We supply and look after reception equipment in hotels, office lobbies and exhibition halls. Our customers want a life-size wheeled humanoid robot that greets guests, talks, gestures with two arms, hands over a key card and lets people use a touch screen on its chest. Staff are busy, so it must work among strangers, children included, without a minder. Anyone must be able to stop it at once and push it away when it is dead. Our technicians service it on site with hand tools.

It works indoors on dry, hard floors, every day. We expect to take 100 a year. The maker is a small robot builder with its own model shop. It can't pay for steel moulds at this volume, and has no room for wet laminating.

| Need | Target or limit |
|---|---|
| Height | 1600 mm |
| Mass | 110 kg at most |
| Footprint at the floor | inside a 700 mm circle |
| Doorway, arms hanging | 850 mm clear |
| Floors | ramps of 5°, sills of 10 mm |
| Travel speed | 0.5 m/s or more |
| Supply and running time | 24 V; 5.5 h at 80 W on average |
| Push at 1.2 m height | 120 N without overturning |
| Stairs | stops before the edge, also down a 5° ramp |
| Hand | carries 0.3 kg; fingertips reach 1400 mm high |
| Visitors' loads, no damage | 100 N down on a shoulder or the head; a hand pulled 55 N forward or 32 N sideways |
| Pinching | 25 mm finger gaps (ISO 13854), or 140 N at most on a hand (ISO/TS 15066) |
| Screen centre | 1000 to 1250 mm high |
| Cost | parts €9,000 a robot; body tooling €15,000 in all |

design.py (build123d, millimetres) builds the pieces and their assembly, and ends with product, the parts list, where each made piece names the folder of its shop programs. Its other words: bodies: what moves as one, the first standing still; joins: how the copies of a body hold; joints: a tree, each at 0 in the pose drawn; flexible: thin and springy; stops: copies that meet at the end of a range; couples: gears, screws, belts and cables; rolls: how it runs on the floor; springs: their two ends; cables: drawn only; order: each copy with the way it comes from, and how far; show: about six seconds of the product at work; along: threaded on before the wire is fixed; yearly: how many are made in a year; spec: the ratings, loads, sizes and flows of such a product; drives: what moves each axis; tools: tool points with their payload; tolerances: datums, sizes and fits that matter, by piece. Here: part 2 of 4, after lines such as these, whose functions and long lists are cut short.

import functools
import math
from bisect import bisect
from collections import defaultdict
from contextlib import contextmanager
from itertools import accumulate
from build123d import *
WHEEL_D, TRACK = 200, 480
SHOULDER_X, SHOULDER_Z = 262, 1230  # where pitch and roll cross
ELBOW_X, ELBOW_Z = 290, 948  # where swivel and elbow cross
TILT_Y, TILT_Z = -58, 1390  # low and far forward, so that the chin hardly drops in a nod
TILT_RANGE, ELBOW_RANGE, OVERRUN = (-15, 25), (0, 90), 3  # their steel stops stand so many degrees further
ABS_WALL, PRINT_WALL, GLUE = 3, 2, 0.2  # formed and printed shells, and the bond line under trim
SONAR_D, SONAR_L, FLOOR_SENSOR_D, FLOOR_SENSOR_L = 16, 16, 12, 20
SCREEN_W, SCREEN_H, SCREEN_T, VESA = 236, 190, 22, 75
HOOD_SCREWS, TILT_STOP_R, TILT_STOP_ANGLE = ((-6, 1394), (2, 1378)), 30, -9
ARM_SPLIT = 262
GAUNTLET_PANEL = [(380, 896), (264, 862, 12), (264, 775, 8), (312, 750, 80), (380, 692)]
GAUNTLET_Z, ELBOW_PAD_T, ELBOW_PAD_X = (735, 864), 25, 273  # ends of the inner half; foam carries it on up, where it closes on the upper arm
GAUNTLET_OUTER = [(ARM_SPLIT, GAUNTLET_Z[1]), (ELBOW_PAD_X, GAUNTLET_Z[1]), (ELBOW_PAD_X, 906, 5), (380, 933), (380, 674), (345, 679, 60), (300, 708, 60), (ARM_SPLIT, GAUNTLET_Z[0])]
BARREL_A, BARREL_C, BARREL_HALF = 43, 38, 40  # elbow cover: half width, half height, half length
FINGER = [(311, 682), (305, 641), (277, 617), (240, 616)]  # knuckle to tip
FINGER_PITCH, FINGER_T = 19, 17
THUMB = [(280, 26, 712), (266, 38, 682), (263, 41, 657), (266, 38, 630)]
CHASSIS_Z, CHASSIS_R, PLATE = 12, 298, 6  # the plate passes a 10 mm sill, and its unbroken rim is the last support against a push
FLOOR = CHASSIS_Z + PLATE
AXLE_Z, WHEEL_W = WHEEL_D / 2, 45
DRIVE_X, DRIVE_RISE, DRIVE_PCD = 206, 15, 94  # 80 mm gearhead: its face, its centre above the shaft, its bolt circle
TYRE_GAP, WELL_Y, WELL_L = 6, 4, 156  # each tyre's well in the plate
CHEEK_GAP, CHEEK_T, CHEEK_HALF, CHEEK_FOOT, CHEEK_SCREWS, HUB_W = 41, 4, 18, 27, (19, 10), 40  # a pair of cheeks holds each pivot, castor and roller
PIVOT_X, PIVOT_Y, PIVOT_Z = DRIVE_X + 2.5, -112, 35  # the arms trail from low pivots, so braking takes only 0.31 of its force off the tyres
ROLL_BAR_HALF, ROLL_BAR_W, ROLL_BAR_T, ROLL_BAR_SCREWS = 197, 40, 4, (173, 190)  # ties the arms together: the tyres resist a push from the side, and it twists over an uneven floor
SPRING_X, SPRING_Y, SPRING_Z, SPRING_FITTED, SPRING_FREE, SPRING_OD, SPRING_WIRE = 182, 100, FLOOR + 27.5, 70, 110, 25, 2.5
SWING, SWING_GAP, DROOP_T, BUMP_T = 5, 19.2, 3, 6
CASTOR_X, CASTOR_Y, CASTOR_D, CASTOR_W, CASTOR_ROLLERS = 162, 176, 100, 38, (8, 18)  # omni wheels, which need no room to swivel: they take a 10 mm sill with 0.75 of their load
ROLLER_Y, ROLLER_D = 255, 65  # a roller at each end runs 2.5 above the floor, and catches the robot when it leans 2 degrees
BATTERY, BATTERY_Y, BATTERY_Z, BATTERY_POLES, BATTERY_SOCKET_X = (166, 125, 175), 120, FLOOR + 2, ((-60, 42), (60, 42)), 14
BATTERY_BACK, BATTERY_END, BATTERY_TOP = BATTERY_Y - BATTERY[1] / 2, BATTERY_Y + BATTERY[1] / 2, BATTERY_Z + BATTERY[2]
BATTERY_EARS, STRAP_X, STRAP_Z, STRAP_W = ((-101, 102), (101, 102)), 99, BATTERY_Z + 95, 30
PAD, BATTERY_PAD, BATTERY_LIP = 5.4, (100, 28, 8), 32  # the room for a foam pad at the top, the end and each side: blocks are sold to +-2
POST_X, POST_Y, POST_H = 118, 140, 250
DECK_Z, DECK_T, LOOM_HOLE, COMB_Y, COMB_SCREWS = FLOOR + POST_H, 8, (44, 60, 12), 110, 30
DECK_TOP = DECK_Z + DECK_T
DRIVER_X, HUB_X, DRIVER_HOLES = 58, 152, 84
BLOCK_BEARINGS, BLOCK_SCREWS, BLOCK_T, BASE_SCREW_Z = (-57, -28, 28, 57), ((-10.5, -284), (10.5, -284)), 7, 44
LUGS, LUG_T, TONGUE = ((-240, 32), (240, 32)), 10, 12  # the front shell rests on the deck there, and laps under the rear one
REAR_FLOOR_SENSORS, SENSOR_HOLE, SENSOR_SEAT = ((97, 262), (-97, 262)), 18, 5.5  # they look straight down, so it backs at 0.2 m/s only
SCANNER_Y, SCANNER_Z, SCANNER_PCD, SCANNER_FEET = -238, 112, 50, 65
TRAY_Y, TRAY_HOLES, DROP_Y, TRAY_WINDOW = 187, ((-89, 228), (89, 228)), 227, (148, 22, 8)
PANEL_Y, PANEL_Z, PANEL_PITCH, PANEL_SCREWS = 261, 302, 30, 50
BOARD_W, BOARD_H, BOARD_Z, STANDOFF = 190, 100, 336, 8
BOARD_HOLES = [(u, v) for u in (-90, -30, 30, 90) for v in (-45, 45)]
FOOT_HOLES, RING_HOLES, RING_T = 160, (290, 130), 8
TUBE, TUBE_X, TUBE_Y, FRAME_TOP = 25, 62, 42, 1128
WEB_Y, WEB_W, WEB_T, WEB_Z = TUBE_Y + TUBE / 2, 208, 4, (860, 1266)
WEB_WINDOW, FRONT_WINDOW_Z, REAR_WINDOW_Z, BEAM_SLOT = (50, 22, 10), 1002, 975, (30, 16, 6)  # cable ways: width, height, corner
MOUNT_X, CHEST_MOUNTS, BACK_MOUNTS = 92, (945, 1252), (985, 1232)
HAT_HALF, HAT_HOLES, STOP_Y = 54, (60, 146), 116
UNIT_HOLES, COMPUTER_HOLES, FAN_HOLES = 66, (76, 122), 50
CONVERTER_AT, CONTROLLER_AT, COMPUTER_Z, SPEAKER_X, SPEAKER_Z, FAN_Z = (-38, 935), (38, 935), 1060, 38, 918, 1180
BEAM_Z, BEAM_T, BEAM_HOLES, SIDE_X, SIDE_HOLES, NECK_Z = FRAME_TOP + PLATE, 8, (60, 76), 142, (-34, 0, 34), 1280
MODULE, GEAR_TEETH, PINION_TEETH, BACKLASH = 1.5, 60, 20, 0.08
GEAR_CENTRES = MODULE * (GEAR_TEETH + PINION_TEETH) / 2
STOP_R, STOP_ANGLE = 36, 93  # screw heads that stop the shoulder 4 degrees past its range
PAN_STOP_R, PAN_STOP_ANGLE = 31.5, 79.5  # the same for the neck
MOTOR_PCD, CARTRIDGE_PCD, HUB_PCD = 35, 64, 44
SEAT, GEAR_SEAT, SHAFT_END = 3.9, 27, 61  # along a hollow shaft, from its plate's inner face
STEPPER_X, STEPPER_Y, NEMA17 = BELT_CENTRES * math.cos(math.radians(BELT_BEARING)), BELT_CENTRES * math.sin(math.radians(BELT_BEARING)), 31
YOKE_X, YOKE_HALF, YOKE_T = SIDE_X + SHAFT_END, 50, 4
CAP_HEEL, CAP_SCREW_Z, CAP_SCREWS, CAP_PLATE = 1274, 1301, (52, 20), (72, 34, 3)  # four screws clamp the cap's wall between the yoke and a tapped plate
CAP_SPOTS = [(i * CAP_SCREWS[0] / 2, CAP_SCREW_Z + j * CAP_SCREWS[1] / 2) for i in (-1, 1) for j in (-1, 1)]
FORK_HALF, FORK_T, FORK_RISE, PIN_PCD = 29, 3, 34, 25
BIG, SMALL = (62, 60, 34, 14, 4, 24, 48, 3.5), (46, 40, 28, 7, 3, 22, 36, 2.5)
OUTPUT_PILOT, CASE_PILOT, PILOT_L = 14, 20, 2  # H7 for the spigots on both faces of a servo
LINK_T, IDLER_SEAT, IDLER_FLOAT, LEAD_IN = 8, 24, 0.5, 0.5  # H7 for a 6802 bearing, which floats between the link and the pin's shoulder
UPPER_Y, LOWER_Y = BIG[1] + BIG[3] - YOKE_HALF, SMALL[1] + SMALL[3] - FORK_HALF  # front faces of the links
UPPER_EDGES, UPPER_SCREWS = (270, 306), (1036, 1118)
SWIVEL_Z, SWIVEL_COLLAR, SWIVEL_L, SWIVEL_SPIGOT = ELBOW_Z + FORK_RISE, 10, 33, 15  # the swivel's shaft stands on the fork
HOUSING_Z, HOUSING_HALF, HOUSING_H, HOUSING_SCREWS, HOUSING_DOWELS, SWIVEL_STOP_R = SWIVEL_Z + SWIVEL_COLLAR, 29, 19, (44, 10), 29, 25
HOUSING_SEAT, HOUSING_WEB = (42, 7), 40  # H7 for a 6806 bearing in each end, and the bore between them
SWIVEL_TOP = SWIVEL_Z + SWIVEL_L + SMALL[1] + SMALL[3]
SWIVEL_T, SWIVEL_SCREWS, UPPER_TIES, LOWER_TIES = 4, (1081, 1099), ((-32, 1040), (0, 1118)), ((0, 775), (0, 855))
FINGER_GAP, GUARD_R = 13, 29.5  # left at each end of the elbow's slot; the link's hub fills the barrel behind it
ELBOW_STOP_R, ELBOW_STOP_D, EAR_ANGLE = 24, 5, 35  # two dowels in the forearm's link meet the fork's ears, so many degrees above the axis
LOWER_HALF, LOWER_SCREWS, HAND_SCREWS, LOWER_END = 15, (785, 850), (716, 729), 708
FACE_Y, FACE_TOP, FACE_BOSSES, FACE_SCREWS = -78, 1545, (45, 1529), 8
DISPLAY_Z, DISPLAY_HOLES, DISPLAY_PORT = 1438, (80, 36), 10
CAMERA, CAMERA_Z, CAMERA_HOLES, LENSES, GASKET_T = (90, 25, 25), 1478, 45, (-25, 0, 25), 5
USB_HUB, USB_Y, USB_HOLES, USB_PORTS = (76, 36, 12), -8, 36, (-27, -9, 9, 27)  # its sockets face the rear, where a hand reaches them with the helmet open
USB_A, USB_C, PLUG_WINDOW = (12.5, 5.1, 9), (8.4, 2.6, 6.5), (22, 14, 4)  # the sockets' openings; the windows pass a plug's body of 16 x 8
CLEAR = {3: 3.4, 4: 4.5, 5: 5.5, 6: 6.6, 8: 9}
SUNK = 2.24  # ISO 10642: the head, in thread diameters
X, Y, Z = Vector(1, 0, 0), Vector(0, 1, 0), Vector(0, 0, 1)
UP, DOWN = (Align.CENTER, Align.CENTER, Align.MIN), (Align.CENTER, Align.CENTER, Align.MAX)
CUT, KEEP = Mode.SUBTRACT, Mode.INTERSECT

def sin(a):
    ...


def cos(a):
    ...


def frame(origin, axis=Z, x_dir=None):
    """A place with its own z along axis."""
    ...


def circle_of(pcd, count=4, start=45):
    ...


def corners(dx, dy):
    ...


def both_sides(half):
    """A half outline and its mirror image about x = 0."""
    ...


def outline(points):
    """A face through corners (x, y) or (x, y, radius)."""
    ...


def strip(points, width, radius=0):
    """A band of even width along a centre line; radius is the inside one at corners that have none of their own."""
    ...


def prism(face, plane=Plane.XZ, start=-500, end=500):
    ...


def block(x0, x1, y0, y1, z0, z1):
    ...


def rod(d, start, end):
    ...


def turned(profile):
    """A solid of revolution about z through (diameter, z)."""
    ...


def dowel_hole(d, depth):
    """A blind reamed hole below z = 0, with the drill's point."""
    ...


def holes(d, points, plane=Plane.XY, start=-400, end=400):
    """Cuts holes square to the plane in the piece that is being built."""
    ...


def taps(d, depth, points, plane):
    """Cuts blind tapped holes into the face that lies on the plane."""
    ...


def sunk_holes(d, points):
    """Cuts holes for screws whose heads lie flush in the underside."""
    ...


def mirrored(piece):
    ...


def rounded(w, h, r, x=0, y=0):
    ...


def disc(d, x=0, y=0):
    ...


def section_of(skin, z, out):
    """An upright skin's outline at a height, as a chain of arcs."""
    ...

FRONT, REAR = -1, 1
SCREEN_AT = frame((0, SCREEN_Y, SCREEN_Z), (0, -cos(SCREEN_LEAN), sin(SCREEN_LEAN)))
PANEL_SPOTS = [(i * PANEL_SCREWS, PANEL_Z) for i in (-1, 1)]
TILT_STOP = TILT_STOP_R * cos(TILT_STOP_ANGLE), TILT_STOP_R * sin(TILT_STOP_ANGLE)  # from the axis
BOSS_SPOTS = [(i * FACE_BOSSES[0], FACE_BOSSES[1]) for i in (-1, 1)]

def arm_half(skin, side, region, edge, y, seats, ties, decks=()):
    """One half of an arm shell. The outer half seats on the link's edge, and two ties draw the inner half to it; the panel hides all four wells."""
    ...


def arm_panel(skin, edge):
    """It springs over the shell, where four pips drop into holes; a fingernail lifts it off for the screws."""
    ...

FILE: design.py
def gauntlet(side, region):
    decks = [block(150, 400, -99, 99, z, z + way * PRINT_WALL) for z, way in ((GAUNTLET_Z[0] + 5, 1), (GAUNTLET_Z[1], -1))]
    with BuildPart() as part:
        add(arm_half("forearm", side, region, ELBOW_X + LOWER_HALF, LOWER_Y + LINK_T / 2, LOWER_SCREWS, LOWER_TIES, decks))
        if side > 0:
            add([block(ARM_SPLIT - 1, ELBOW_X + LOWER_HALF + 0.5, LOWER_Y - 0.5, LOWER_Y + LINK_T + 0.5, z - 10, z + 10) for z in GAUNTLET_Z], mode=CUT)
    return part.part


def make_gauntlet_outer():
    return gauntlet(1, prism(outline(GAUNTLET_OUTER)))


def make_gauntlet_inner():
    return gauntlet(-1, block(150, ARM_SPLIT, -99, 99, *GAUNTLET_Z))


def make_elbow_pad():  # soft self-coloured foam, bonded on the inner half's deck: a finger in the crook sinks into it
    with BuildPart() as part:
        extrude(section_of("forearm", GAUNTLET_Z[1] + ELBOW_PAD_T / 2, 0), ELBOW_PAD_T, dir=Z)
        split(bisect_by=Plane.YZ.offset(ELBOW_PAD_X - 0.5), keep=Keep.BOTTOM)
    return part.part


def make_gauntlet_panel():
    return arm_panel("forearm", GAUNTLET_PANEL)


def elbow_cover(side):
    """Half of the barrel, about the elbow's centre; three hooks snap behind the fork's cheek."""
    end, ledge = LOWER_HALF + FINGER_GAP, FORK_HALF - 0.1
    sweep = outline([(end, 0), (end, -60), (-60, -60), (-60, end), (0, end)])
    with BuildPart() as half:
        add(block(-60, 60, 0, side * 60, -60, 60))
        add(prism(sweep, start=1 - LOWER_Y if side == FRONT else -LOWER_Y - LINK_T - 1, end=1), mode=Mode.ADD if side == FRONT else CUT)
    with BuildPart() as part:
        with BuildSketch(Plane.XZ):
            SlotOverall(2 * BARREL_A, 2 * BARREL_C)
        extrude(amount=BARREL_HALF, both=True)
        fillet([e for e in part.edges() if abs(e.center().Y) > 1], 3)
        with BuildSketch(Plane.XZ):
            SlotOverall(2 * (BARREL_A - PRINT_WALL), 2 * (BARREL_C - PRINT_WALL))
        extrude(amount=BARREL_HALF - PRINT_WALL, both=True, mode=CUT)
        add(half.part, mode=KEEP)
        holes(SWIVEL_OUT[3][0] + 2, [(0, 0)], start=20, end=60)
        hook = outline([(x, side * y) for x, y in ((17.1, 38.5), (17.1, ledge), (16.3, ledge), (16.3, ledge - 0.6), (17.4, ledge - 2.5), (18.3, ledge - 2.5), (18.7, 38.5))])
        add([Rot(0, a, 0) * prism(hook, Plane.XY, -7, 7) for a in (0, 90, 180)])
    return part.part


def make_elbow_cover_front():
    return elbow_cover(FRONT)


def make_elbow_cover_rear():
    return elbow_cover(REAR)


def digit(points, width, across):
    """A finger: rounded bones, with a knuckle pin between each two."""
    with BuildPart() as part:
        for k, (a, b) in enumerate(zip(points, points[1:])):
            with BuildPart(mode=Mode.PRIVATE) as bone:
                Box(width, FINGER_T, (b - a).length - 3)
                fillet(bone.edges(), 5)
            way = (b - a).normalized()
            add([frame((a + b) / 2, way, across - way * across.dot(way)) * bone.part, rod(FINGER_T - 4, a - across * (width / 2 - 2), a + across * (width / 2 - 2))])
    return part.part


def hand(thumb):
    """One tough print, with the fingers set in a hook that takes a bag or a lanyard. thumb: the side, in y, on which it lies."""
    palm = [(GAUNTLET_Z[0] + 3, 290, 44, 62), (712, 295, 52, 72), (692, 303, 40, 80), (678, 309, 26, 80)]  # z, middle in x, thickness, width
    with BuildPart() as part:
        for z, x, thick, wide in palm:
            with BuildSketch(Plane.XY.offset(z)):
                add(rounded(thick, wide, thick * 0.35, x))
        loft()
        add(prism(rounded(32, 28, 8, 291, -10), Plane.XY, 700, 750), mode=CUT)
        for k in range(4):
            add(digit([Vector(x, (k - 1.5) * FINGER_PITCH, z) for x, z in FINGER], FINGER_PITCH - 2, Y))
        add(digit([Vector(x, thumb * y, z) for x, y, z in THUMB], FINGER_PITCH, X))
        add(block(ELBOW_X - LOWER_HALF - 0.3, ELBOW_X + LOWER_HALF + 0.3, LOWER_Y, 60, LOWER_END - 0.5, 760), mode=CUT)
        holes(2.8, [(ELBOW_X, z) for z in HAND_SCREWS], Plane.XZ, -LOWER_Y, 0)
    return part.part


def make_left_hand():
    return hand(FRONT)


def make_right_hand():
    return hand(REAR)


# ---------------------------------------------------------------- chassis and frame
BLOCKS = [Pos(0, 0, FLOOR) * Rot(0, 0, half + b) for half in (0, 180) for b in BLOCK_BEARINGS]
BLOCK_SPOTS = [tuple((place * Pos(*p)).position)[:2] for place in BLOCKS for p in BLOCK_SCREWS]
CASTORS, POSTS = corners(2 * CASTOR_X, 2 * CASTOR_Y), corners(2 * POST_X, 2 * POST_Y)
ROLLERS, PIVOTS, SPRINGS = [(0, j * ROLLER_Y) for j in (-1, 1)], [(i * PIVOT_X, PIVOT_Y) for i in (1, -1)], [(i * SPRING_X, SPRING_Y) for i in (1, -1)]
CHEEK_SPOTS = corners(CHEEK_GAP + 2 * CHEEK_SCREWS[0], 2 * CHEEK_SCREWS[1])
ROLL_BAR_Z, ROLL_BAR_SPOTS = SPRING_Z - 5 - ROLL_BAR_T, [(x, j * ROLL_BAR_W / 4) for x in ROLL_BAR_SCREWS for j in (-1, 1)]
COMB_SPOTS = corners(2 * COMB_SCREWS, 2 * COMB_Y)
SCANNER_SPOTS = [(x, SCANNER_Y + y) for x, y in corners(2 * SCANNER_FEET, 36)]
DRIVER_SPOTS = corners(2 * DRIVER_X, DRIVER_HOLES) + corners(2 * HUB_X, DRIVER_HOLES)
DRIVE_SPOTS = [(y, AXLE_Z + DRIVE_RISE + z) for y, z in circle_of(DRIVE_PCD)]
BOARD_AT = frame((0, TRAY_Y - 1 + STANDOFF, BOARD_Z), Y, -X)

# Folded pieces: plane of the section, its centre line, thickness, inside radius
FOLDS = {
    **{f"{hand} swing arm": (Plane.XZ, [(i * PIVOT_X, 170), (i * PIVOT_X, SPRING_Z - 2.5), (i * (SPRING_X - 16), SPRING_Z - 2.5)], 5, 6) for hand, i in (("left", 1), ("right", -1))},
    "axle cheek": (Plane.XZ, [(CHEEK_T / 2, CASTOR_D / 2 - FLOOR + 12), (CHEEK_T / 2, CHEEK_T / 2), (CHEEK_FOOT, CHEEK_T / 2)], CHEEK_T, 4),
    "battery tray": (Plane.YZ, [(BATTERY_END, FLOOR + 1), (BATTERY_BACK - 1, FLOOR + 1), (BATTERY_BACK - 1, BATTERY_TOP + PAD + 1), (BATTERY_BACK + BATTERY_LIP, BATTERY_TOP + PAD + 1)], 2, 2),
    "battery strap": (Plane.XY.offset(STRAP_Z), both_sides([(STRAP_X + 7, BATTERY_BACK + 1), (BATTERY[0] / 2 + PAD + 1, BATTERY_BACK + 1), (BATTERY[0] / 2 + PAD + 1, BATTERY_END + PAD + 1)]), 2, 2),
    "scanner bracket": (Plane.XZ, both_sides([(SCANNER_FEET + 9, 1), (SCANNER_FEET - 12, 1), (SCANNER_FEET - 12, SCANNER_Z - FLOOR - 1)]), 2, 2),
    "board tray": (Plane.YZ, [(TRAY_Y, BOARD_Z + 54), (TRAY_Y, DECK_TOP + 1), (PANEL_Y, DECK_TOP + 1), (PANEL_Y, PANEL_Z + 24)], 2, 2),
    "shoulder yoke": (Plane.XY, [(SHOULDER_X + 26, -YOKE_HALF - 2), (YOKE_X + 2, -YOKE_HALF - 2), (YOKE_X + 2, YOKE_HALF + 2), (SHOULDER_X + 26, YOKE_HALF + 2)], YOKE_T, 4),
    "swivel bracket": (Plane.YZ, [(-25, SWIVEL_TOP + SWIVEL_T / 2), (UPPER_Y - SWIVEL_T / 2, SWIVEL_TOP + SWIVEL_T / 2), (UPPER_Y - SWIVEL_T / 2, SWIVEL_SCREWS[1] + 8)], SWIVEL_T, 4),
    "elbow fork": (Plane.YZ, both_sides([(FORK_HALF + 1.5, -17), (FORK_HALF + 1.5, FORK_RISE - 1.5)]), FORK_T, 3),
    "head yoke": (Plane.XZ, both_sides([(FORK_HALF + 1.5, TILT_Z + 20), (FORK_HALF + 1.5, NECK_Z + SHAFT_END + 1.5)]), FORK_T, 3),
    "face bracket": (Plane.YZ, [(FACE_Y + 1, DISPLAY_Z - 27), (FACE_Y + 1, FACE_TOP + 1), (18, FACE_TOP + 1)], 2, 2),
}
HAT_ENDS = [(SCREEN_AT * Pos(0, i * HAT_HALF, -SCREEN_T - 1)).position for i in (-1, 1)]
HAT_Y, HAT_Z = -WEB_Y - WEB_T - 1, (HAT_ENDS[0].Z + HAT_ENDS[1].Z) / 2
FOLDS["screen bracket"] = (Plane.YZ, [(HAT_Y, HAT_Z - 82), (HAT_Y, HAT_ENDS[0].Z), *[(p.Y, p.Z) for p in HAT_ENDS], (HAT_Y, HAT_ENDS[1].Z), (HAT_Y, HAT_Z + 82)], 2, 2)
HAT_SPOTS = [(x, HAT_Z + z) for x, z in corners(*HAT_HOLES)]


def folded(name, start, end):
    plane, line, thickness, radius = FOLDS[name]
    return prism(strip(line, thickness, radius), plane, start, end)


def make_chassis_plate():
    with BuildPart() as part:
        with BuildSketch():
            Circle(CHASSIS_R)
            add([rounded(WHEEL_W + 2 * TYRE_GAP, WELL_L, 10, i * TRACK / 2, WELL_Y) for i in (-1, 1)], mode=CUT)
            add([rounded(CHEEK_GAP + 1, length, 3, *p) for length, places in ((86, CASTORS), (64, ROLLERS)) for p in places], mode=CUT)
            add([rounded(124, 84, 12, 0, j * BATTERY_Y) for j in (-1, 1)], mode=CUT)  # the battery trays close these
        extrude(amount=PLATE)
        holes(5, [(x + u, y + v) for x, y in CASTORS + ROLLERS + PIVOTS for u, v in CHEEK_SPOTS] + [(x, j * y) for x, y in BATTERY_EARS for j in (-1, 1)])
        holes(4, SCANNER_SPOTS + BLOCK_SPOTS)
        sunk_holes(8, POSTS)
        sunk_holes(6, SPRINGS)
        holes(SENSOR_HOLE, REAR_FLOOR_SENSORS)
    return part.part


def make_deck():
    with BuildPart() as part:
        with BuildSketch():
            RectangleRounded(400, 384, 100)
            add([rounded(88, 32, 10, x - math.copysign(30, x), y) for x, y in LUGS] + [rounded(22, 84, 8, x, y - 30) for x, y in TRAY_HOLES])
            RectangleRounded(*LOOM_HOLE, mode=CUT)
            add([rounded(160, 46, 16, 0, j * 147) for j in (-1, 1)] + [rounded(66, 56, 16, i * HUB_X) for i in (-1, 1)], mode=CUT)  # lighten it
        extrude(amount=DECK_T)
        holes(CLEAR[8], POSTS)
        holes(8, corners(FOOT_HOLES, FOOT_HOLES))
        holes(CLEAR[4] + 0.3, corners(*RING_HOLES))
        holes(4, DRIVER_SPOTS + COMB_SPOTS + [*LUGS])
        holes(5, TRAY_HOLES)
    return part.part


def make_column_ring():
    with BuildPart() as part:
        with BuildSketch():
            add(section_of("column", DECK_TOP + RING_T / 2, -ABS_WALL - GLUE))
            RectangleRounded(WEB_W + 10, WEB_W + 10, 10, mode=CUT)
            with Locations(*POSTS):
                Circle(9, mode=CUT)
        extrude(amount=RING_T)
        holes(5, corners(*RING_HOLES))  # for M4 inserts
    return part.part


# Turned pieces: (diameter, z) along the outside and along the bore, from the lower end up
POST_OUT = [(19, 0), (20, 0.5), (20, POST_H - 0.5), (19, POST_H)]
SPRING_TOP, BUMP_TOP = SPRING_Z + SPRING_FITTED - FLOOR, SPRING_Z + SWING_GAP + BUMP_T - FLOOR
SPRING_POST_OUT = [(11, 0), (12, 0.5), (12, BUMP_TOP), (18, BUMP_TOP), (18, SPRING_TOP), (26, SPRING_TOP), (26, SPRING_TOP + 3.5), (25, SPRING_TOP + 4)]
SLEEVE_L = HUB_W - 2
SLEEVE_OUT, SLEEVE_IN = [(19, 0), (20, 0.5), (20, SLEEVE_L - 0.5), (19, SLEEVE_L)], [(13, 0), (12, 0.5), (12, SLEEVE_L - 0.5), (13, SLEEVE_L)]
PIVOT_GRIP = CHEEK_GAP + 2 * CHEEK_T + 0.7
PIVOT_PIN_OUT = [(9, -PIVOT_GRIP - 4), (9.95, -PIVOT_GRIP - 3.5), (9.95, 0), (16, 0), (16, 2.5), (15, 3)]
CLIP_GROOVE = (8, -PIVOT_GRIP - 1.05, -PIVOT_GRIP)  # DIN 6799
CARTRIDGE_OUT = [(51, -38), (52, -37.5), (52, -6), (76, -6), (76, 0), (49.96, 0), (49.96, 3.3), (49, 3.8)]
CARTRIDGE_IN = [(40, -38), (40, -35), (42, -35), (42, 3.3), (43, 3.8)]  # its lip clears the circlip's lugs
SPACER_OUT, SPACER_IN = [(32.9, 0), (33.5, 0.3), (33.5, 24.6), (32.9, 24.9)], [(30.2, 0), (30.2, 24.9)]  # between the inner rings
SHAFT_SEAT = 30.01  # k6, for 6806 bearings
SHAFT_OUT = [(29, -40), (SHAFT_SEAT, -39.5), (SHAFT_SEAT, SEAT), (33.2, SEAT), (33.96, SEAT + 0.4), (33.96, GEAR_SEAT), (54, GEAR_SEAT), (54, SHAFT_END), (24.95, SHAFT_END), (24.95, SHAFT_END + 2.3), (24, SHAFT_END + 2.8)]
SHAFT_IN = [(18, -40), (18, SHAFT_END + 2.8)]
RING_GROOVE, SHAFT_RELIEF = (28.6, -36.7, -35.1), (29.6, -26, -5)  # DIN 471; the first bearing slides over the relief
SWIVEL_OUT = [(SWIVEL_SPIGOT - 0.6, -FORK_T), (SWIVEL_SPIGOT - 0.03, 0.4 - FORK_T), (SWIVEL_SPIGOT - 0.03, 0), (33.5, 0), (33.5, SWIVEL_COLLAR), (SHAFT_SEAT, SWIVEL_COLLAR), (SHAFT_SEAT, SWIVEL_L - 0.5), (29, SWIVEL_L)]
SWIVEL_IN = [(13.2, -FORK_T), (12, 1 - FORK_T), (12, SWIVEL_L - 2.5), (OUTPUT_PILOT, SWIVEL_L - 2.5), (OUTPUT_PILOT, SWIVEL_L - 0.4), (OUTPUT_PILOT + 0.8, SWIVEL_L)]
SWIVEL_GROOVE = (RING_GROOVE[0], SWIVEL_COLLAR + HOUSING_H + 0.1, SWIVEL_COLLAR + HOUSING_H + 1.7)
GEAR_W, PINION_W, PINION_HUB = 12, 14, 9
GEAR_OUT, GEAR_IN = [(MODULE * (GEAR_TEETH + 2), 0), (MODULE * (GEAR_TEETH + 2), GEAR_W)], [(34, 0), (34, GEAR_W - 0.5), (35, GEAR_W)]
PINION_OUT = [(MODULE * (PINION_TEETH + 2), 0), (MODULE * (PINION_TEETH + 2), PINION_W), (22, PINION_W), (22, PINION_W + PINION_HUB - 0.5), (21, PINION_W + PINION_HUB)]
PINION_IN, KEYWAY = [(10, 0), (10, PINION_W + PINION_HUB)], (3, 6.4)  # DIN 6885: width, and depth from the axis


def idler_profile(reach):
    return [(14, -reach - 5), (15, -reach - 4.5), (15, -reach + IDLER_FLOAT), (17.95, -reach + IDLER_FLOAT), (17.95, 0), (32, 0), (32, 2.2), (31.4, 2.5)]


ROLL_PIN_OUT, IDLER_PIN_OUT = idler_profile(YOKE_HALF + YOKE_T - UPPER_Y - LINK_T), idler_profile(FORK_HALF + FORK_T - LOWER_Y - LINK_T)


def lathed(outside, inside=None):
    with BuildPart() as part:
        with BuildSketch(Plane.XZ):
            add(outline([(d / 2, z) for d, z in outside + (inside or [(0, outside[0][1]), (0, outside[-1][1])])[::-1]]))
        revolve(axis=Axis.Z)
    return part.part


def groove(d, z0, z1):
    add(turned([(d, z0), (d + 10, z0), (d + 10, z1), (d, z1)]), mode=CUT)


def make_deck_post():
    with BuildPart() as part:
        add(lathed(POST_OUT))
        taps(8, 16, [(0, 0)], Plane.XY.offset(POST_H))
        taps(8, 16, [(0, 0)], Plane.YX)
    return part.part


def make_spring_post():
    with BuildPart() as part:
        add(lathed(SPRING_POST_OUT))
        taps(6, 12, [(0, 0)], Plane.YX)
    return part.part


def make_pivot_sleeve():
    return lathed(SLEEVE_OUT, SLEEVE_IN)


def make_pivot_pin():
    with BuildPart() as part:
        add(lathed(PIVOT_PIN_OUT))
        groove(*CLIP_GROOVE)
    return part.part


def make_axle_cheek():
    """Its upper hole takes the pin of a castor, its lower one that of a swing arm or a roller."""
    top = FOLDS["axle cheek"][1][0][1]
    with BuildPart() as part:
        add(folded("axle cheek", -CHEEK_HALF, CHEEK_HALF))
        add(prism(outline(both_sides([(CHEEK_HALF, -1), (CHEEK_HALF, 16, 4), (10, top, 9)])), Plane.YZ), mode=KEEP)
        add(prism(rounded(2 * CHEEK_FOOT, 2 * CHEEK_HALF, 4), Plane.XY), mode=KEEP)
        holes(10, [(0, z - FLOOR) for z in (CASTOR_D / 2, PIVOT_Z)], Plane.YZ)
        holes(CLEAR[5], [(CHEEK_SCREWS[0], j * CHEEK_SCREWS[1]) for j in (-1, 1)])
    return part.part


def make_roll_bar():
    with BuildPart() as part:
        with BuildSketch():
            RectangleRounded(2 * ROLL_BAR_HALF, ROLL_BAR_W, 3)
        extrude(amount=ROLL_BAR_T)
        holes(CLEAR[5], [(i * x, y) for x, y in ROLL_BAR_SPOTS for i in (-1, 1)])
    return part.part


def make_left_swing_arm():
    """Its flange takes the roll bar under the motor, and the spring behind it."""
    bend, tab, toe = SPRING_Z + 6, (-ROLL_BAR_W / 2, SPRING_Y + 18), PIVOT_Z - 15
    with BuildPart() as part:
        with BuildSketch(Plane.YZ.offset(DRIVE_X)):
            add(outline([(PIVOT_Y - 16, toe, 15), (PIVOT_Y + 8, toe, 15), (-44, bend + 4, 8), (tab[0], bend + 4), (tab[0], bend), (tab[1], bend), (tab[1], bend + 18, 8), (58, 100, 30),
                         (46, 159, 12), (-46, 159, 12), (-58, 96, 30), (PIVOT_Y - 16, PIVOT_Z + 9, 15)]))
        extrude(amount=5)
        add(folded("left swing arm", -tab[1], -tab[0]) & block(0, 300, -300, 300, 0, bend))
        add(prism(rounded(13.5, 17, 6.7, SPRING_X, SPRING_Y), Plane.XY), mode=CUT)
        holes(5, ROLL_BAR_SPOTS, end=bend)
        holes(20.2, [(PIVOT_Y, PIVOT_Z)], Plane.YZ)
        holes(34.4, [(0, AXLE_Z)], Plane.YZ)
        holes(CLEAR[6], DRIVE_SPOTS, Plane.YZ)
    return part.part


def make_right_swing_arm():
    return mirrored(make_left_swing_arm())


STRAP_SPOTS = [(i * STRAP_X, STRAP_Z) for i in (-1, 1)]


def make_battery_tray():
    """Open toward the shell: with the strap off, the block slides out under the deck, and its terminals are worked on the bench."""
    with BuildPart() as part:
        add(folded("battery tray", -BATTERY[0] / 2 + 5, BATTERY[0] / 2 - 5))
        add(prism(rounded(2 * BATTERY_EARS[1][0] + 20, 30, 3, y=BATTERY_EARS[1][1]), Plane.XY, FLOOR, BATTERY_Z))
        add(prism(rounded(2 * STRAP_X + 18, STRAP_W + 20, 3, y=STRAP_Z), Plane.XZ, -BATTERY_BACK, 2 - BATTERY_BACK))
        add(prism(rounded(100, 120, 12, y=BATTERY_Z + BATTERY[2] / 2)), mode=CUT)
        holes(CLEAR[5], BATTERY_EARS)
        holes(6.4, STRAP_SPOTS, Plane.XZ)  # for M5 clinch nuts
    return part.part


def make_battery_strap():
    with BuildPart() as part:
        add(folded("battery strap", -STRAP_W / 2, STRAP_W / 2))
        holes(CLEAR[5], STRAP_SPOTS, Plane.XZ)
    return part.part


def make_scanner_bracket():
    with BuildPart() as part:
        add(folded("scanner bracket", -28, 28))
        holes(CLEAR[4], [(x, y - SCANNER_Y) for x, y in SCANNER_SPOTS])
        holes(CLEAR[3], circle_of(SCANNER_PCD, 3, 90))
    return part.part


def make_board_tray():
    """Stands on the deck's rear ears, above the battery's way out."""
    half, panel = BOARD_W / 2 + 4, PANEL_SCREWS + 12
    with BuildPart() as part:
        add(folded("board tray", -half, half))
        add(prism(outline(both_sides([(half, 180), (half, PANEL_Y - 17, 6), (panel, PANEL_Y - 7, 3), (panel, 280)])), Plane.XY), mode=KEEP)
        add(prism(rounded(*TRAY_WINDOW, y=DROP_Y), Plane.XY), mode=CUT)
        holes(CLEAR[5], TRAY_HOLES)
        holes(4.2, [(x, BOARD_Z + z) for x, z in BOARD_HOLES], Plane.XZ, -TRAY_Y - 1, 1 - TRAY_Y)
        for d, spots in ((19.2, [(-PANEL_PITCH, PANEL_Z)]), (SONAR_D + 0.2, [(0, PANEL_Z)]), (16.2, [(PANEL_PITCH, PANEL_Z)]), (5.4, PANEL_SPOTS)):
            holes(d, spots, Plane.XZ, -PANEL_Y - 1, 1 - PANEL_Y)
    return part.part


def make_foot_plate():
    with BuildPart() as part:
        with BuildSketch():
            RectangleRounded(200, 200, 12)
            RectangleRounded(*[size + 12 for size in LOOM_HOLE], mode=CUT)
        extrude(amount=PLATE)
        holes(CLEAR[8], corners(FOOT_HOLES, FOOT_HOLES))
        holes(10, corners(2 * TUBE_X, 2 * TUBE_Y))  # vents the uprights
    return part.part


UPRIGHT_L = FRAME_TOP - DECK_TOP - PLATE


def make_upright():
    with BuildPart() as part:
        with BuildSketch():
            RectangleRounded(TUBE, TUBE, 3)
            RectangleRounded(TUBE - 4, TUBE - 4, 1, mode=CUT)
        extrude(amount=UPRIGHT_L)
    return part.part


def shoulder_table(half_x, half_y, thickness, room=0):
    with BuildPart() as part:
        with BuildSketch():
            RectangleRounded(2 * half_x, 2 * half_y, 4)
            with Locations((0, -BEAM_HOLES[1] / 2), (0, BEAM_HOLES[1] / 2)):
                RectangleRounded(BEAM_SLOT[0] + 2 * room, BEAM_SLOT[1] + 2 * room, BEAM_SLOT[2] + room, mode=CUT)
        extrude(amount=thickness)
    return part.part


def make_head_plate():
    with BuildPart() as part:
        add(shoulder_table(95, WEB_Y, PLATE, room=3))
        holes(6, corners(*BEAM_HOLES))
    return part.part


SIDE_SPOTS = [(i * (SIDE_X + BEAM_T / 2), y) for i in (-1, 1) for y in SIDE_HOLES]


def make_shoulder_beam():
    with BuildPart() as part:
        add(shoulder_table(SIDE_X + 13, WEB_Y - 1, BEAM_T))
        holes(CLEAR[6], corners(*BEAM_HOLES))
        holes(CLEAR[4], SIDE_SPOTS)
    return part.part


def web(windows):
    """A shear web of the frame, which carries the electronics; its own y is the height."""
    with BuildPart() as part:
        with BuildSketch():
            add(rounded(WEB_W, WEB_Z[1] - WEB_Z[0], 8, y=sum(WEB_Z) / 2))
            add(windows, mode=CUT)
        extrude(amount=WEB_T)
    return part.part


def unit_spots(x, z):
    return [(x, z - UNIT_HOLES / 2), (x, z + UNIT_HOLES / 2)]


def make_front_web():
    with BuildPart() as part:
        add(web([rounded(*WEB_WINDOW, y=FRONT_WINDOW_Z), rounded(70, 50, 10, y=1090), rounded(120, 36, 10, y=1232)]))
        holes(4, HAT_SPOTS + unit_spots(*CONVERTER_AT) + unit_spots(*CONTROLLER_AT))
        holes(CLEAR[4] + 0.3, [(i * MOUNT_X, z) for i in (-1, 1) for z in CHEST_MOUNTS])
    return part.part


FAN_SPOTS = [(x, FAN_Z + z) for x, z in corners(FAN_HOLES, FAN_HOLES)]
COMPUTER_SPOTS = [(x, COMPUTER_Z + z) for x, z in corners(*COMPUTER_HOLES)]


def grille(y=0):
    """Slots before the fan, too narrow for a finger."""
    return [rounded(length, 6, 2.9, y=y + rise) for rise, length in ((-20, 34), (-10, 52), (0, 56), (10, 52), (20, 34))]


def make_rear_web():
    with BuildPart() as part:
        add(web([rounded(*WEB_WINDOW, y=REAR_WINDOW_Z), *grille(FAN_Z), rounded(120, 36, 10, y=1236)]))
        holes(4, FAN_SPOTS + COMPUTER_SPOTS + unit_spots(-SPEAKER_X, SPEAKER_Z) + unit_spots(SPEAKER_X, SPEAKER_Z) + [(i * MOUNT_X, z) for i in (-1, 1) for z in BACK_MOUNTS])
        holes(9, [(i * MOUNT_X, z) for i in (-1, 1) for z in CHEST_MOUNTS])  # lets the key reach the chest's screws
    return part.part


def make_screen_bracket():
    with BuildPart() as part:
        add(folded("screen bracket", -48, 48))
        holes(CLEAR[4], HAT_SPOTS, Plane.XZ, 50, 65)
        holes(CLEAR[4], corners(VESA, VESA), Plane(SCREEN_AT), -SCREEN_T - 4, 0)  # VESA 75
    return part.part


# ---------------------------------------------------------------- shoulder and neck drives
def cartridge_seat():
    holes(38.5, [(0, 0)])
    holes(50, [(0, 0)], start=0, end=4)
    holes(4, circle_of(CARTRIDGE_PCD))


STOP_SPOTS = [(i * STOP_R * sin(STOP_ANGLE), STOP_R * cos(STOP_ANGLE)) for i in (-1, 1)]


def make_side_plate():
    low, high = BEAM_Z + BEAM_T - SHOULDER_Z, NECK_Z - SHOULDER_Z
    with BuildPart() as part:
        with BuildSketch():
            add(rounded(90, high - low, 2, y=(high + low) / 2))
        extrude(amount=BEAM_T)
        cartridge_seat()
        holes(25, [(0, -GEAR_CENTRES)])
        holes(4, STOP_SPOTS)
        holes(CLEAR[4], [(x, y - GEAR_CENTRES) for x, y in circle_of(MOTOR_PCD)])
        taps(4, 10, [(x, 0) for x in SIDE_HOLES], Plane((0, high, BEAM_T / 2), X, Y))
        taps(4, 10, [(x, 0) for x in SIDE_HOLES], Plane((0, low, BEAM_T / 2), X, -Y))
    return part.part


PAN_STOP_SPOTS = [(-PAN_STOP_R * cos(PAN_STOP_ANGLE), i * PAN_STOP_R * sin(PAN_STOP_ANGLE)) for i in (-1, 1)]
STEPPER_SPOTS = [(STEPPER_X + x, STEPPER_Y + y) for x, y in corners(NEMA17, NEMA17)]


def make_neck_plate():
    with BuildPart() as part:
        with BuildSketch():
            add(outline(both_sides([(110, -54, 20), (SIDE_X + 13, -43, 4), (SIDE_X + 13, 43, 4), (110, 54, 20)])))
        extrude(amount=BEAM_T)
        cartridge_seat()
        holes(CLEAR[4], SIDE_SPOTS)
        holes(23, [(STEPPER_X, STEPPER_Y)])  # NEMA 17, with play to tension the belt
        holes(3.8, STEPPER_SPOTS)
        holes(4, PAN_STOP_SPOTS)
    return part.part


def make_bearing_cartridge():
    with BuildPart() as part:
        add(lathed(CARTRIDGE_OUT, CARTRIDGE_IN))
        holes(CLEAR[4], circle_of(CARTRIDGE_PCD))
    return part.part

def make_bearing_spacer():
    return lathed(SPACER_OUT, SPACER_IN)


def make_hollow_shaft():
    with BuildPart() as part:
        add(lathed(SHAFT_OUT, SHAFT_IN))
        groove(*RING_GROOVE)
        d, z0, z1 = SHAFT_RELIEF
        add(turned([(d, z0), (d, z1), (d + 1, z1 + 2), (d + 1, z0 - 2)]), mode=CUT)
        taps(5, 10, circle_of(HUB_PCD), Plane.XY.offset(SHAFT_END))
        taps(5, 10, circle_of(HUB_PCD, start=0), Plane.YX.offset(-GEAR_SEAT))
    return part.part


def gear_face(teeth):
    """Involute teeth of 20 degrees, with a gap on the x axis."""
    pitch = MODULE * teeth / 2
    base, root, tip = pitch * cos(20), pitch - 1.25 * MODULE, pitch + MODULE
    unwound = lambda r: math.degrees(math.tan(a := math.acos(min(base / r, 1))) - a)
    half_gap = lambda r: 90 / teeth + math.degrees(BACKLASH / 2 / pitch) + unwound(r) - unwound(pitch)
    point, edges, low = lambda r, a: Vector(r * cos(a), r * sin(a)), [], max(base, root)
    for a in (360 * k / teeth for k in range(teeth)):
        for middle, way in ((a, 1), (a + 360 / teeth, -1)):
            edges.append(Edge.make_three_point_arc(*[point(r, middle + way * half_gap(r)) for r in (low, (low + tip) / 2, tip)]))
            if low > root:
                edges.append(Edge.make_line(point(root, middle + way * half_gap(low)), point(low, middle + way * half_gap(low))))
        edges.append(Edge.make_three_point_arc(*[point(root, a + k * half_gap(low)) for k in (-1, 0, 1)]))
        edges.append(Edge.make_three_point_arc(*[point(tip, b) for b in (a + half_gap(tip), a + 180 / teeth, a + 360 / teeth - half_gap(tip))]))
    return Face(Wire(edges))


def make_pitch_gear():
    with BuildPart() as part:
        extrude(gear_face(GEAR_TEETH), GEAR_W, dir=Z)
        add(turned([(0, 0), *GEAR_IN, (0, GEAR_W)]), mode=CUT)
        holes(CLEAR[5], circle_of(HUB_PCD, start=0))
        holes(6, circle_of(2 * STOP_R, 1))
    return part.part


SET_SCREW_Z = PINION_W + PINION_HUB / 2


def make_pitch_pinion():
    with BuildPart() as part:
        extrude(gear_face(PINION_TEETH), PINION_W, dir=Z)
        add(lathed(PINION_OUT[2:]))
        holes(PINION_IN[0][0], [(0, 0)])
        add(block(0, KEYWAY[1], -KEYWAY[0] / 2, KEYWAY[0] / 2, 0, 30), mode=CUT)
        holes(4, [(0, SET_SCREW_Z)], Plane.XZ, 0, 20)
    return part.part


# ---------------------------------------------------------------- yokes and links
def fork_holes(servo, plane):
    """The servo's output is centred, pinned and screwed on the cheek below the plane, the idler pin on the one above it; the two seats are reamed in line."""
    holes(CLEAR[servo[4]], circle_of(servo[5]), plane, -70, -10)
    holes(OUTPUT_PILOT, [(0, 0)], plane, -70, -10)
    holes(servo[7], [(-servo[5] / 2, 0)], plane, -70, -10)
    holes(18, [(0, 0)], plane, 10, 70)
    holes(3, circle_of(PIN_PCD, 3, 90), plane, 10, 70)


ROLL_AT, ELBOW_AT, TILT_AT = frame((SHOULDER_X, 0, SHOULDER_Z), Y), frame((ELBOW_X, 0, ELBOW_Z), Y), frame((0, TILT_Y, TILT_Z), X)
SWIVEL_PIN, STRIKER_AT = (0, -SMALL[5] / 2), frame((-SWIVEL_OUT[3][0] / 2, 0, SWIVEL_COLLAR - 3.5), -X)
STRIKER_HOLE = 3.98  # reamed under size: the stop's dowel, ISO 8734 4 m6, is held by its press fit alone


def make_shoulder_yoke():
    with BuildPart() as part:
        add(folded("shoulder yoke", SHOULDER_Z - 28, SHOULDER_Z + 28))
        add(prism(outline([(190, SHOULDER_Z - 28), (SHOULDER_X + 25, SHOULDER_Z - 28, 26), (SHOULDER_X + 25, SHOULDER_Z + 28, 26), (190, SHOULDER_Z + 28)])), mode=KEEP)
        add(prism(outline(both_sides([(CAP_PLATE[0] / 2, SHOULDER_Z + 28), (CAP_PLATE[0] / 2, CAP_SCREW_Z + CAP_PLATE[1] / 2 + 1, 8)])), Plane.YZ, YOKE_X, YOKE_X + YOKE_T))
        fork_holes(BIG, Plane(ROLL_AT))
        holes(25, [(0, SHOULDER_Z)], Plane.YZ, 190, 215)
        holes(CLEAR[5], [(y, SHOULDER_Z + z) for y, z in circle_of(HUB_PCD)], Plane.YZ, 190, 215)
        holes(CLEAR[4], CAP_SPOTS, Plane.YZ)
    return part.part


def make_cap_plate():
    with BuildPart() as part:
        with BuildSketch():
            RectangleRounded(*CAP_PLATE[:2], 7)
        extrude(amount=CAP_PLATE[2])
        holes(4, corners(*CAP_SCREWS))
    return part.part


def make_elbow_fork():
    ear = [(r * cos(EAR_ANGLE) - ELBOW_STOP_D / 2 * sin(EAR_ANGLE), r * sin(EAR_ANGLE) + ELBOW_STOP_D / 2 * cos(EAR_ANGLE), 1) for r in (ELBOW_STOP_R - 3.5, ELBOW_STOP_R + 4.5)]
    with BuildPart() as part:
        add(folded("elbow fork", -25, 25))
        add(prism(outline(both_sides([(17, -17, 11), (17, 8), *ear, (15, 26), (15, 40)]))), mode=KEEP)
        fork_holes(SMALL, Plane(frame((0, 0, 0), Y)))
        holes(CLEAR[3], circle_of(SMALL[5]), start=20, end=40)
        holes(SWIVEL_SPIGOT, [(0, 0)], start=20, end=40)
        holes(SMALL[7], [SWIVEL_PIN], start=20, end=40)
    return part.part


def make_head_yoke():
    """Its cheeks lean forward to the tilt axis. The head of a screw in the link runs in their slot, whose ends stop the nod."""
    foot, (low, high) = NECK_Z + SHAFT_END, (TILT_STOP_ANGLE + end for end in TILT_RANGE)
    with BuildPart() as part:
        add(folded("head yoke", -30, 80))
        add(prism(outline([(-22.5, foot - 1), (22.5, foot - 1), (22.5, foot + 12, 10), (0, TILT_Z + 20, 15), (TILT_Y - 19, TILT_Z + 20, 18),
                           (TILT_Y - 19, TILT_Z - 18, 18), (-34, TILT_Z - 27, 8), (-22.5, foot + 12, 8)]), Plane.YZ), mode=KEEP)
        with BuildSketch(Plane(TILT_AT)):
            SlotArc(Edge.make_circle(TILT_STOP_R, start_angle=low - OVERRUN + 1, end_angle=high + OVERRUN - 1), 11)
        extrude(amount=60, mode=CUT)
        fork_holes(SMALL, Plane(TILT_AT))
        holes(3, HOOD_SCREWS, Plane.YZ)
        holes(25, [(0, 0)], start=1330, end=1350)
        holes(CLEAR[5], circle_of(HUB_PCD), start=1330, end=1350)
    return part.part


def idler(profile):
    with BuildPart() as part:
        add(lathed(profile))
        holes(CLEAR[3], circle_of(PIN_PCD, 3, 90))
    return part.part


def make_roll_pin():
    return idler(ROLL_PIN_OUT)


def make_idler_pin():
    return idler(IDLER_PIN_OUT)


def link(servo, bar, hub=24):
    """A plate on the servo's back: the seats of its spigot and of the idler bearing are bored together. It reaches along its own y."""
    with BuildPart() as part:
        with BuildSketch():
            Circle(max(servo[0] / 2, hub))
            add(outline(bar))
        extrude(amount=LINK_T)
        add(turned([(0, 0), (CASE_PILOT, 0), (CASE_PILOT, LINK_T - 5), (IDLER_SEAT, LINK_T - 5), (IDLER_SEAT, LINK_T - LEAD_IN), (IDLER_SEAT + 2 * LEAD_IN, LINK_T), (0, LINK_T)]), mode=CUT)
        holes(servo[7], [(-servo[6] / 2, 0)])
        holes(CLEAR[servo[4]], circle_of(servo[6]))
        holes(2 * servo[4], circle_of(servo[6]), start=LINK_T - servo[4] - 0.3, end=LINK_T)
    return part.part


HOUSING_SPOTS, DOWEL_SPOTS = corners(*HOUSING_SCREWS), [(i * HOUSING_DOWELS / 2, 0) for i in (-1, 1)]
HOUSING_BACK = frame((0, UPPER_Y, HOUSING_H / 2), Y)


def make_swivel_housing():
    """Carries forearm and elbow on two bearings, so that the servo above it gives only torque."""
    half = [(0, 0), (HOUSING_SEAT[0] + 2 * LEAD_IN, 0), (HOUSING_SEAT[0], LEAD_IN), HOUSING_SEAT, (HOUSING_WEB, HOUSING_SEAT[1])]
    with BuildPart() as part:
        with BuildSketch():
            RectangleRounded(2 * HOUSING_HALF, 2 * UPPER_Y, 3)
        extrude(amount=HOUSING_H)
        add(turned(half + [(d, HOUSING_H - z) for d, z in reversed(half)]), mode=CUT)
        taps(4, 9.5, HOUSING_SPOTS, Plane(HOUSING_BACK))
        add([HOUSING_BACK * Pos(*p) * dowel_hole(3, 5) for p in DOWEL_SPOTS], mode=CUT)
        taps(4, 7.5, [(0, SWIVEL_STOP_R)], Plane.YX)
    return part.part


def make_swivel_shaft():
    """Four long screws draw fork, shaft and servo together; a dowel in its collar meets a screw's head before the cable can wind up."""
    with BuildPart() as part:
        add(lathed(SWIVEL_OUT, SWIVEL_IN))
        groove(*SWIVEL_GROOVE)
        holes(3.6, circle_of(SMALL[5]))
        add([Pos(*SWIVEL_PIN, SWIVEL_L) * dowel_hole(SMALL[7], 4), Pos(*SWIVEL_PIN) * Rot(180, 0, 0) * dowel_hole(SMALL[7], 5), STRIKER_AT * dowel_hole(STRIKER_HOLE, 8)], mode=CUT)
    return part.part


def make_upper_link():
    (inner, outer), axis, end = (x - SHOULDER_X for x in UPPER_EDGES), ELBOW_X - SHOULDER_X, SHOULDER_Z - HOUSING_Z
    foot, neck = HOUSING_SCREWS[0] / 2 + 5, end - HOUSING_H - 14
    with BuildPart() as part:
        add(link(BIG, [(-22, 0), (26, 0), (outer, 70, 60), (outer, neck, 6), (axis + foot, end - HOUSING_H, 6), (axis + foot, end, 2),
                       (axis - foot, end, 2), (axis - foot, end - HOUSING_H, 6), (inner, neck, 6), (inner, 85, 60), (-22, 24)]))
        holes(4, [(axis, SHOULDER_Z - z) for z in SWIVEL_SCREWS])
        holes(CLEAR[4], [(axis + x, end - HOUSING_H / 2 + y) for x, y in HOUSING_SPOTS])
        holes(3, [(axis + x, end - HOUSING_H / 2) for x, y in DOWEL_SPOTS])
        taps(4, 9, [(SHOULDER_Z - z, 0) for z in UPPER_SCREWS], Plane((outer, 0, LINK_T / 2), Y, X))
    return part.part


ELBOW_STOPS = [(ELBOW_STOP_R * cos(a), -ELBOW_STOP_R * sin(a)) for a in (EAR_ANGLE + ELBOW_RANGE[0] - OVERRUN, 180 - EAR_ANGLE + ELBOW_RANGE[1] + OVERRUN)]


def make_forearm_link():
    end = ELBOW_Z - LOWER_END
    with BuildPart() as part:
        add(link(SMALL, [(-LOWER_HALF, 0), (LOWER_HALF, 0), (LOWER_HALF, end, 3), (-LOWER_HALF, end, 3)], GUARD_R))
        holes(3.9, [(0, ELBOW_Z - z) for z in HAND_SCREWS])
        holes(ELBOW_STOP_D, ELBOW_STOPS)
        taps(4, 9, [(ELBOW_Z - z, 0) for z in LOWER_SCREWS], Plane((LOWER_HALF, 0, LINK_T / 2), Y, X))
    return part.part


def make_head_link():
    end = FACE_TOP - TILT_Z
    with BuildPart() as part:
        add(link(SMALL, [(-LOWER_HALF, 0), (0, -18), (TILT_STOP[0] + 8, TILT_STOP[1] - 8, 7), (TILT_STOP[0] + 8, TILT_STOP[1] + 8, 7), (LOWER_HALF, 24, 10), (LOWER_HALF, end, 1), (-LOWER_HALF, end, 1)]))
        holes(6, [TILT_STOP])
        taps(4, 9, [(-FACE_SCREWS, 0), (FACE_SCREWS, 0)], Plane((0, end, LINK_T / 2), X, Y))
    return part.part


def make_swivel_bracket():
    """The servo's torque arm. Its holes let the servo centre itself on the shaft, and the servo's pin clocks the case."""
    with BuildPart() as part:
        add(folded("swivel bracket", ELBOW_X - 19, ELBOW_X + 19))
        holes(3.8, [(ELBOW_X + x, y) for x, y in circle_of(SMALL[6])], start=SWIVEL_TOP, end=SWIVEL_TOP + SWIVEL_T)
        holes(CASE_PILOT + 1, [(ELBOW_X, 0)], start=SWIVEL_TOP, end=SWIVEL_TOP + SWIVEL_T)
        holes(SMALL[7] + 0.5, [(ELBOW_X, -SMALL[6] / 2)], start=SWIVEL_TOP, end=SWIVEL_TOP + SWIVEL_T)
        holes(CLEAR[4], [(ELBOW_X, z) for z in SWIVEL_SCREWS], Plane.XZ)
    return part.part


DISPLAY_SPOTS = [(x, DISPLAY_Z + z) for x, z in corners(*DISPLAY_HOLES)]
CAMERA_SPOTS = [(i * CAMERA_HOLES / 2, CAMERA_Z) for i in (-1, 1)]
USB_SPOTS, LINK_SPOTS = [(i * USB_HOLES / 2, USB_Y) for i in (-1, 1)], [(LOWER_Y + LINK_T / 2, TILT_Y + i * FACE_SCREWS) for i in (-1, 1)]


def make_face_bracket():
    with BuildPart() as part:
        add(folded("face bracket", -54, 54))
        holes(CLEAR[3], DISPLAY_SPOTS + CAMERA_SPOTS, Plane.XZ)
        holes(CLEAR[4], BOSS_SPOTS, Plane.XZ)
        add([prism(rounded(*PLUG_WINDOW, y=z)) for z in (DISPLAY_Z + DISPLAY_PORT, CAMERA_Z)], mode=CUT)
        holes(CLEAR[3], USB_SPOTS, start=FACE_TOP, end=FACE_TOP + 2)
        holes(CLEAR[4], LINK_SPOTS, start=FACE_TOP, end=FACE_TOP + 2)
    return part.part


def make_camera_gasket():
    """Black foam, squeezed to 3.5 between the camera and the visor's flat: no light of the display reaches a lens."""
    with BuildPart() as part:
        with BuildSketch():
            RectangleRounded(76, CAMERA[1] - 1, 5)
        extrude(amount=GASKET_T)
        holes(14, [(x, 0) for x in LENSES])
    return part.part


def make_suspension_spring():
    return lathed([(SPRING_OD, 0), (SPRING_OD, SPRING_FITTED)], [(SPRING_OD - 2 * SPRING_WIRE, 0), (SPRING_OD - 2 * SPRING_WIRE, SPRING_FITTED)])


def make_power_board():
    with BuildPart() as part:
        with BuildSketch():
            Rectangle(BOARD_W, BOARD_H)
        extrude(amount=1.6)
        holes(3.2, BOARD_HOLES)
    return part.part


# ---------------------------------------------------------------- bought parts, drawn by their outsides
def ring(outer, bore, z0, z1):
    return lathed([(outer, z0), (outer, z1)], [(bore, z0), (bore, z1)])


def make_sunk_screw(d, length):
    with BuildPart() as part:
        add(lathed([(d * 0.78, -length), (d, -length + d * 0.12), (d, (1 - SUNK) * d / 2), (SUNK * d, 0)]))
        with BuildSketch():
            RegularPolygon({6: 4, 8: 5}[d] / 2, 6, major_radius=False)
        extrude(amount=-0.35 * d, mode=CUT)
    return part.part


def make_screw(kind, d, length):
    head, high, key = {"Cap": {3: (5.5, 3, 2.5), 4: (7, 4, 3), 5: (8.5, 5, 4), 6: (10, 6, 5), 8: (13, 8, 6)},
                       "Button": {3: (5.7, 1.65, 2), 4: (7.6, 2.2, 2.5), 5: (9.5, 2.75, 3), 6: (10.5, 3.3, 4)},
                       "Tapping": {3.5: (6.6, 2.9, 2.5)}, "Set": {3: (3, 0, 1.5), 4: (4, 0, 2)}}[kind][d]
    top = {"Cap": [(head, high * 0.9), (head * 0.9, high)], "Set": []}.get(kind, [(head, high * 0.2), (head * 0.85, high * 0.6), (head * 0.55, high)])
    with BuildPart() as part:
        add(lathed([(d * 0.3, -length), (d, -length + d * 0.8)] * (kind == "Tapping") + [(d * 0.78, -length), (d, -length + d * 0.12)] * (kind != "Tapping") + [(d, 0)] + [(head, 0)] * bool(top) + top))
        with BuildSketch(Plane.XY.offset(high)):
            RegularPolygon(key / 2, 6, major_radius=False)
        extrude(amount=-max(high * 0.55, 2 * (kind == "Set")), mode=CUT)
    return part.part


def bearing_ring(bore, outer, width, outside):
    """The outer ring is drawn with its seals and its balls, which run in the inner ring's groove."""
    lip = bore + (outer - bore) * 0.32
    race = lambda play: [(lip + play, width / 3 + play / 2), (lip - 1.2 + play, width / 3 + play / 2), (lip - 1.2 + play, width * 2 / 3 - play / 2), (lip + play, width * 2 / 3 - play / 2)]
    if outside:
        return lathed([(outer - 0.6, 0), (outer, 0.3), (outer, width - 0.3), (outer - 0.6, width)],
                      [(outer - lip + bore, 0), (outer - lip + bore, 0.3), (lip + 0.1, 0.3), *race(0.1), (lip + 0.1, width - 0.3), (outer - lip + bore, width - 0.3), (outer - lip + bore, width)])
    return lathed([(lip, 0), *race(0), (lip, width)], [(bore + 0.6, 0), (bore, 0.3), (bore, width - 0.3), (bore + 0.6, width)])


def make_bush(d, length, flange, bore):
    return lathed([(d, -length), (d, 0), (flange, 0), (flange, 1)], [(bore, -length), (bore, 1)])


def make_edging(w, h, r, t):
    """Grommet strip round a window in a plate of thickness t."""
    with BuildPart() as part:
        add(prism(rounded(w + 4, h + 4, r + 2), Plane.XY, -1, t + 1))
        add(prism(rounded(w + 20, h + 20, r), Plane.XY, 0, t) - prism(rounded(w, h, r), Plane.XY), mode=CUT)
        add(prism(rounded(w - 2, h - 2, r - 1), Plane.XY), mode=CUT)
    return part.part


def make_clinch_nut(d, shank, body):
    return lathed([(shank, -0.9), (shank, 0), (body, 0), (body, 2)], [(d, -0.9), (d, 2)])


def make_dowel(d, length):
    return lathed([(0.8 * d, 0), (d, 0.1 * d), (d, length - 0.1 * d), (0.8 * d, length)])


def socket(place, size=9):
    """The shroud of a keyed socket, on a case."""
    a = size / 2 - 1
    return place * prism((rounded(size, size, 0.5) - outline([(-a, -a), (a, -a), (a, a - 1.5), (a - 1.5, a), (-a, a)])).face(), Plane.XY, -2, 5)


def make_circlip():
    """DIN 471 30 x 1.5, with its lugs."""
    with BuildPart() as part:
        with BuildSketch():
            with Locations((-0.8, 0)):
                Circle(17)
            add(disc(RING_GROOVE[0] + 10) & rounded(20, 13, 1, 20))
            add([disc(RING_GROOVE[0]), rounded(20, 3, 0, 20), disc(2, 16.4, -4), disc(2, 16.4, 4)], mode=CUT)
        extrude(amount=1.5)
    return part.part


def make_clip(outer, bore, thickness, mouth):
    with BuildPart() as part:
        add(ring(outer, bore, 0, thickness))
        add(block(0, outer, -mouth / 2, mouth / 2, 0, thickness), mode=CUT)
    return part.part


def keyed_shaft(d, z0, z1, key, key_top, key_start):
    with BuildPart() as part:
        add(lathed([(d, z0), (d, z1 - 0.5), (d - 1, z1)]))
        add(block(0, key_top, -key / 2, key / 2, key_start, z1 - 2))
    return part.part


MOTOR_LEAD_X = DRIVE_X - 71


def make_wheel_gearmotor():
    with BuildPart() as part:
        with BuildSketch():
            add(rounded(80, 80, 5, y=DRIVE_RISE))
        extrude(amount=-112)
        add([rod(60, (0, DRIVE_RISE, -112), (0, DRIVE_RISE, -150)), rod(34, (0, 0, 0), (0, 0, 3)), socket(frame((0, DRIVE_RISE + 40, MOTOR_LEAD_X - DRIVE_X), Y), 11)])
        holes(15.06, [(0, 0)], start=-30, end=3)
        holes(6, [(y, z - AXLE_Z) for y, z in DRIVE_SPOTS], start=-14, end=0)
    return part.part


WHEEL_SEAT, WHEEL_HUB = 8, 40  # along the gearmotor's shaft


def make_wheel_gearmotor_shaft():
    with BuildPart() as part:
        add(keyed_shaft(15, -29.9, WHEEL_SEAT + WHEEL_HUB - 0.5, 5, 9.5, WHEEL_SEAT + 2))
        add(rod(20, (0, 0, 3.2), (0, 0, WHEEL_SEAT)))
        holes(5, [(0, 0)], start=33, end=50)
    return part.part


def make_drive_wheel():
    z0 = TRACK / 2 - WHEEL_W / 2 - DRIVE_X
    with BuildPart() as part:
        add(turned([(15.02, WHEEL_SEAT), (36, WHEEL_SEAT), (40, z0 + 17), (156, z0 + 17), (164, z0), (WHEEL_D, z0, 8), (WHEEL_D, z0 + WHEEL_W, 8), (164, z0 + WHEEL_W), (156, z0 + 26),
                    (40, z0 + 26), (36, WHEEL_SEAT + WHEEL_HUB), (15.02, WHEEL_SEAT + WHEEL_HUB)]))
        add(block(0, 9.8, -2.51, 2.51, 0, 60), mode=CUT)
    return part.part


def make_castor_wheel():
    """An omni wheel: two staggered rows of barrel rollers, which together make its circle."""
    (count, d), r = CASTOR_ROLLERS, CASTOR_D / 2
    half, end = r * sin(15), d / 2 - r * (1 - cos(15))
    with BuildPart() as barrel:
        with BuildSketch():
            with BuildLine():
                ThreePointArc((end, -half), (d / 2, 0), (end, half))
                Polyline((end, half), (0, half), (0, -half), (end, -half))
            make_face()
        revolve(axis=Axis.Y)
    with BuildPart() as part:
        add(turned([(10.02, -HUB_W / 2), (16, -HUB_W / 2), (16, -15), (CASTOR_D - 14, -15), (CASTOR_D - 14, 15), (16, 15), (16, HUB_W / 2), (10.02, HUB_W / 2)]))
        add([Rot(0, 0, 360 * (k + row / 2) / count) * Pos(r - d / 2, 0, (row - 0.5) * (CASTOR_W - d)) * barrel.part for row in (0, 1) for k in range(count)])
    return part.part


def make_tip_roller():
    half = CASTOR_W / 2 - 1
    return turned([(10.02, -HUB_W / 2), (16, -HUB_W / 2), (16, -half), (ROLLER_D, -half, 4), (ROLLER_D, half, 4), (16, half), (16, HUB_W / 2), (10.02, HUB_W / 2)])


def make_battery_pad():
    with BuildPart() as part:
        Box(*BATTERY_PAD, align=DOWN)
    return part.part


def make_battery():
    with BuildPart() as part:
        Box(*BATTERY, align=UP)
        fillet(part.edges(), 3)
        add([rod(14, (*pole, BATTERY[2]), (*pole, BATTERY[2] + 4)) for pole in BATTERY_POLES])
        holes(5, BATTERY_POLES, start=BATTERY[2] - 5, end=BATTERY[2] + 4)
    return part.part


def make_battery_lead():
    """It lies on the block's top: a booted ring terminal on each pole, the fuse next to the plus, and the socket at the edge."""
    (plus, y), (minus, _) = BATTERY_POLES
    with BuildPart() as part:
        add([Pos(*pole) * lathed([(19, 0), (19, 11)], [(14.2, 0), (14.2, 4), (5.3, 4), (5.3, 5), (12, 5), (12, 11)]) for pole in BATTERY_POLES])
        add([rod(5, (plus + 8, y, 6), (minus - 8, y, 6)), block(plus + 13, plus + 53, y - 9, y + 9, 0, 11), block(BATTERY_SOCKET_X - 8, BATTERY_SOCKET_X + 8, y - 4, BATTERY[1] / 2, 0, 11)])
    return part.part


def make_scanner():
    with BuildPart() as part:
        add(lathed([(70, 0), (70, 22), (62, 24), (62, 39), (56, 42)]))
        holes(3, circle_of(SCANNER_PCD, 3, 90), start=0, end=7)
    return part.part


# Cased units: width, height, depth, fixing holes, and the places of the sockets at each end, in pitches from the middle
DRIVER_SIZE, PORT_PITCH, PORT_Z = (56, DRIVER_HOLES - 14, 24, [(0, -DRIVER_HOLES / 2), (0, DRIVER_HOLES / 2)]), 10, 7.5
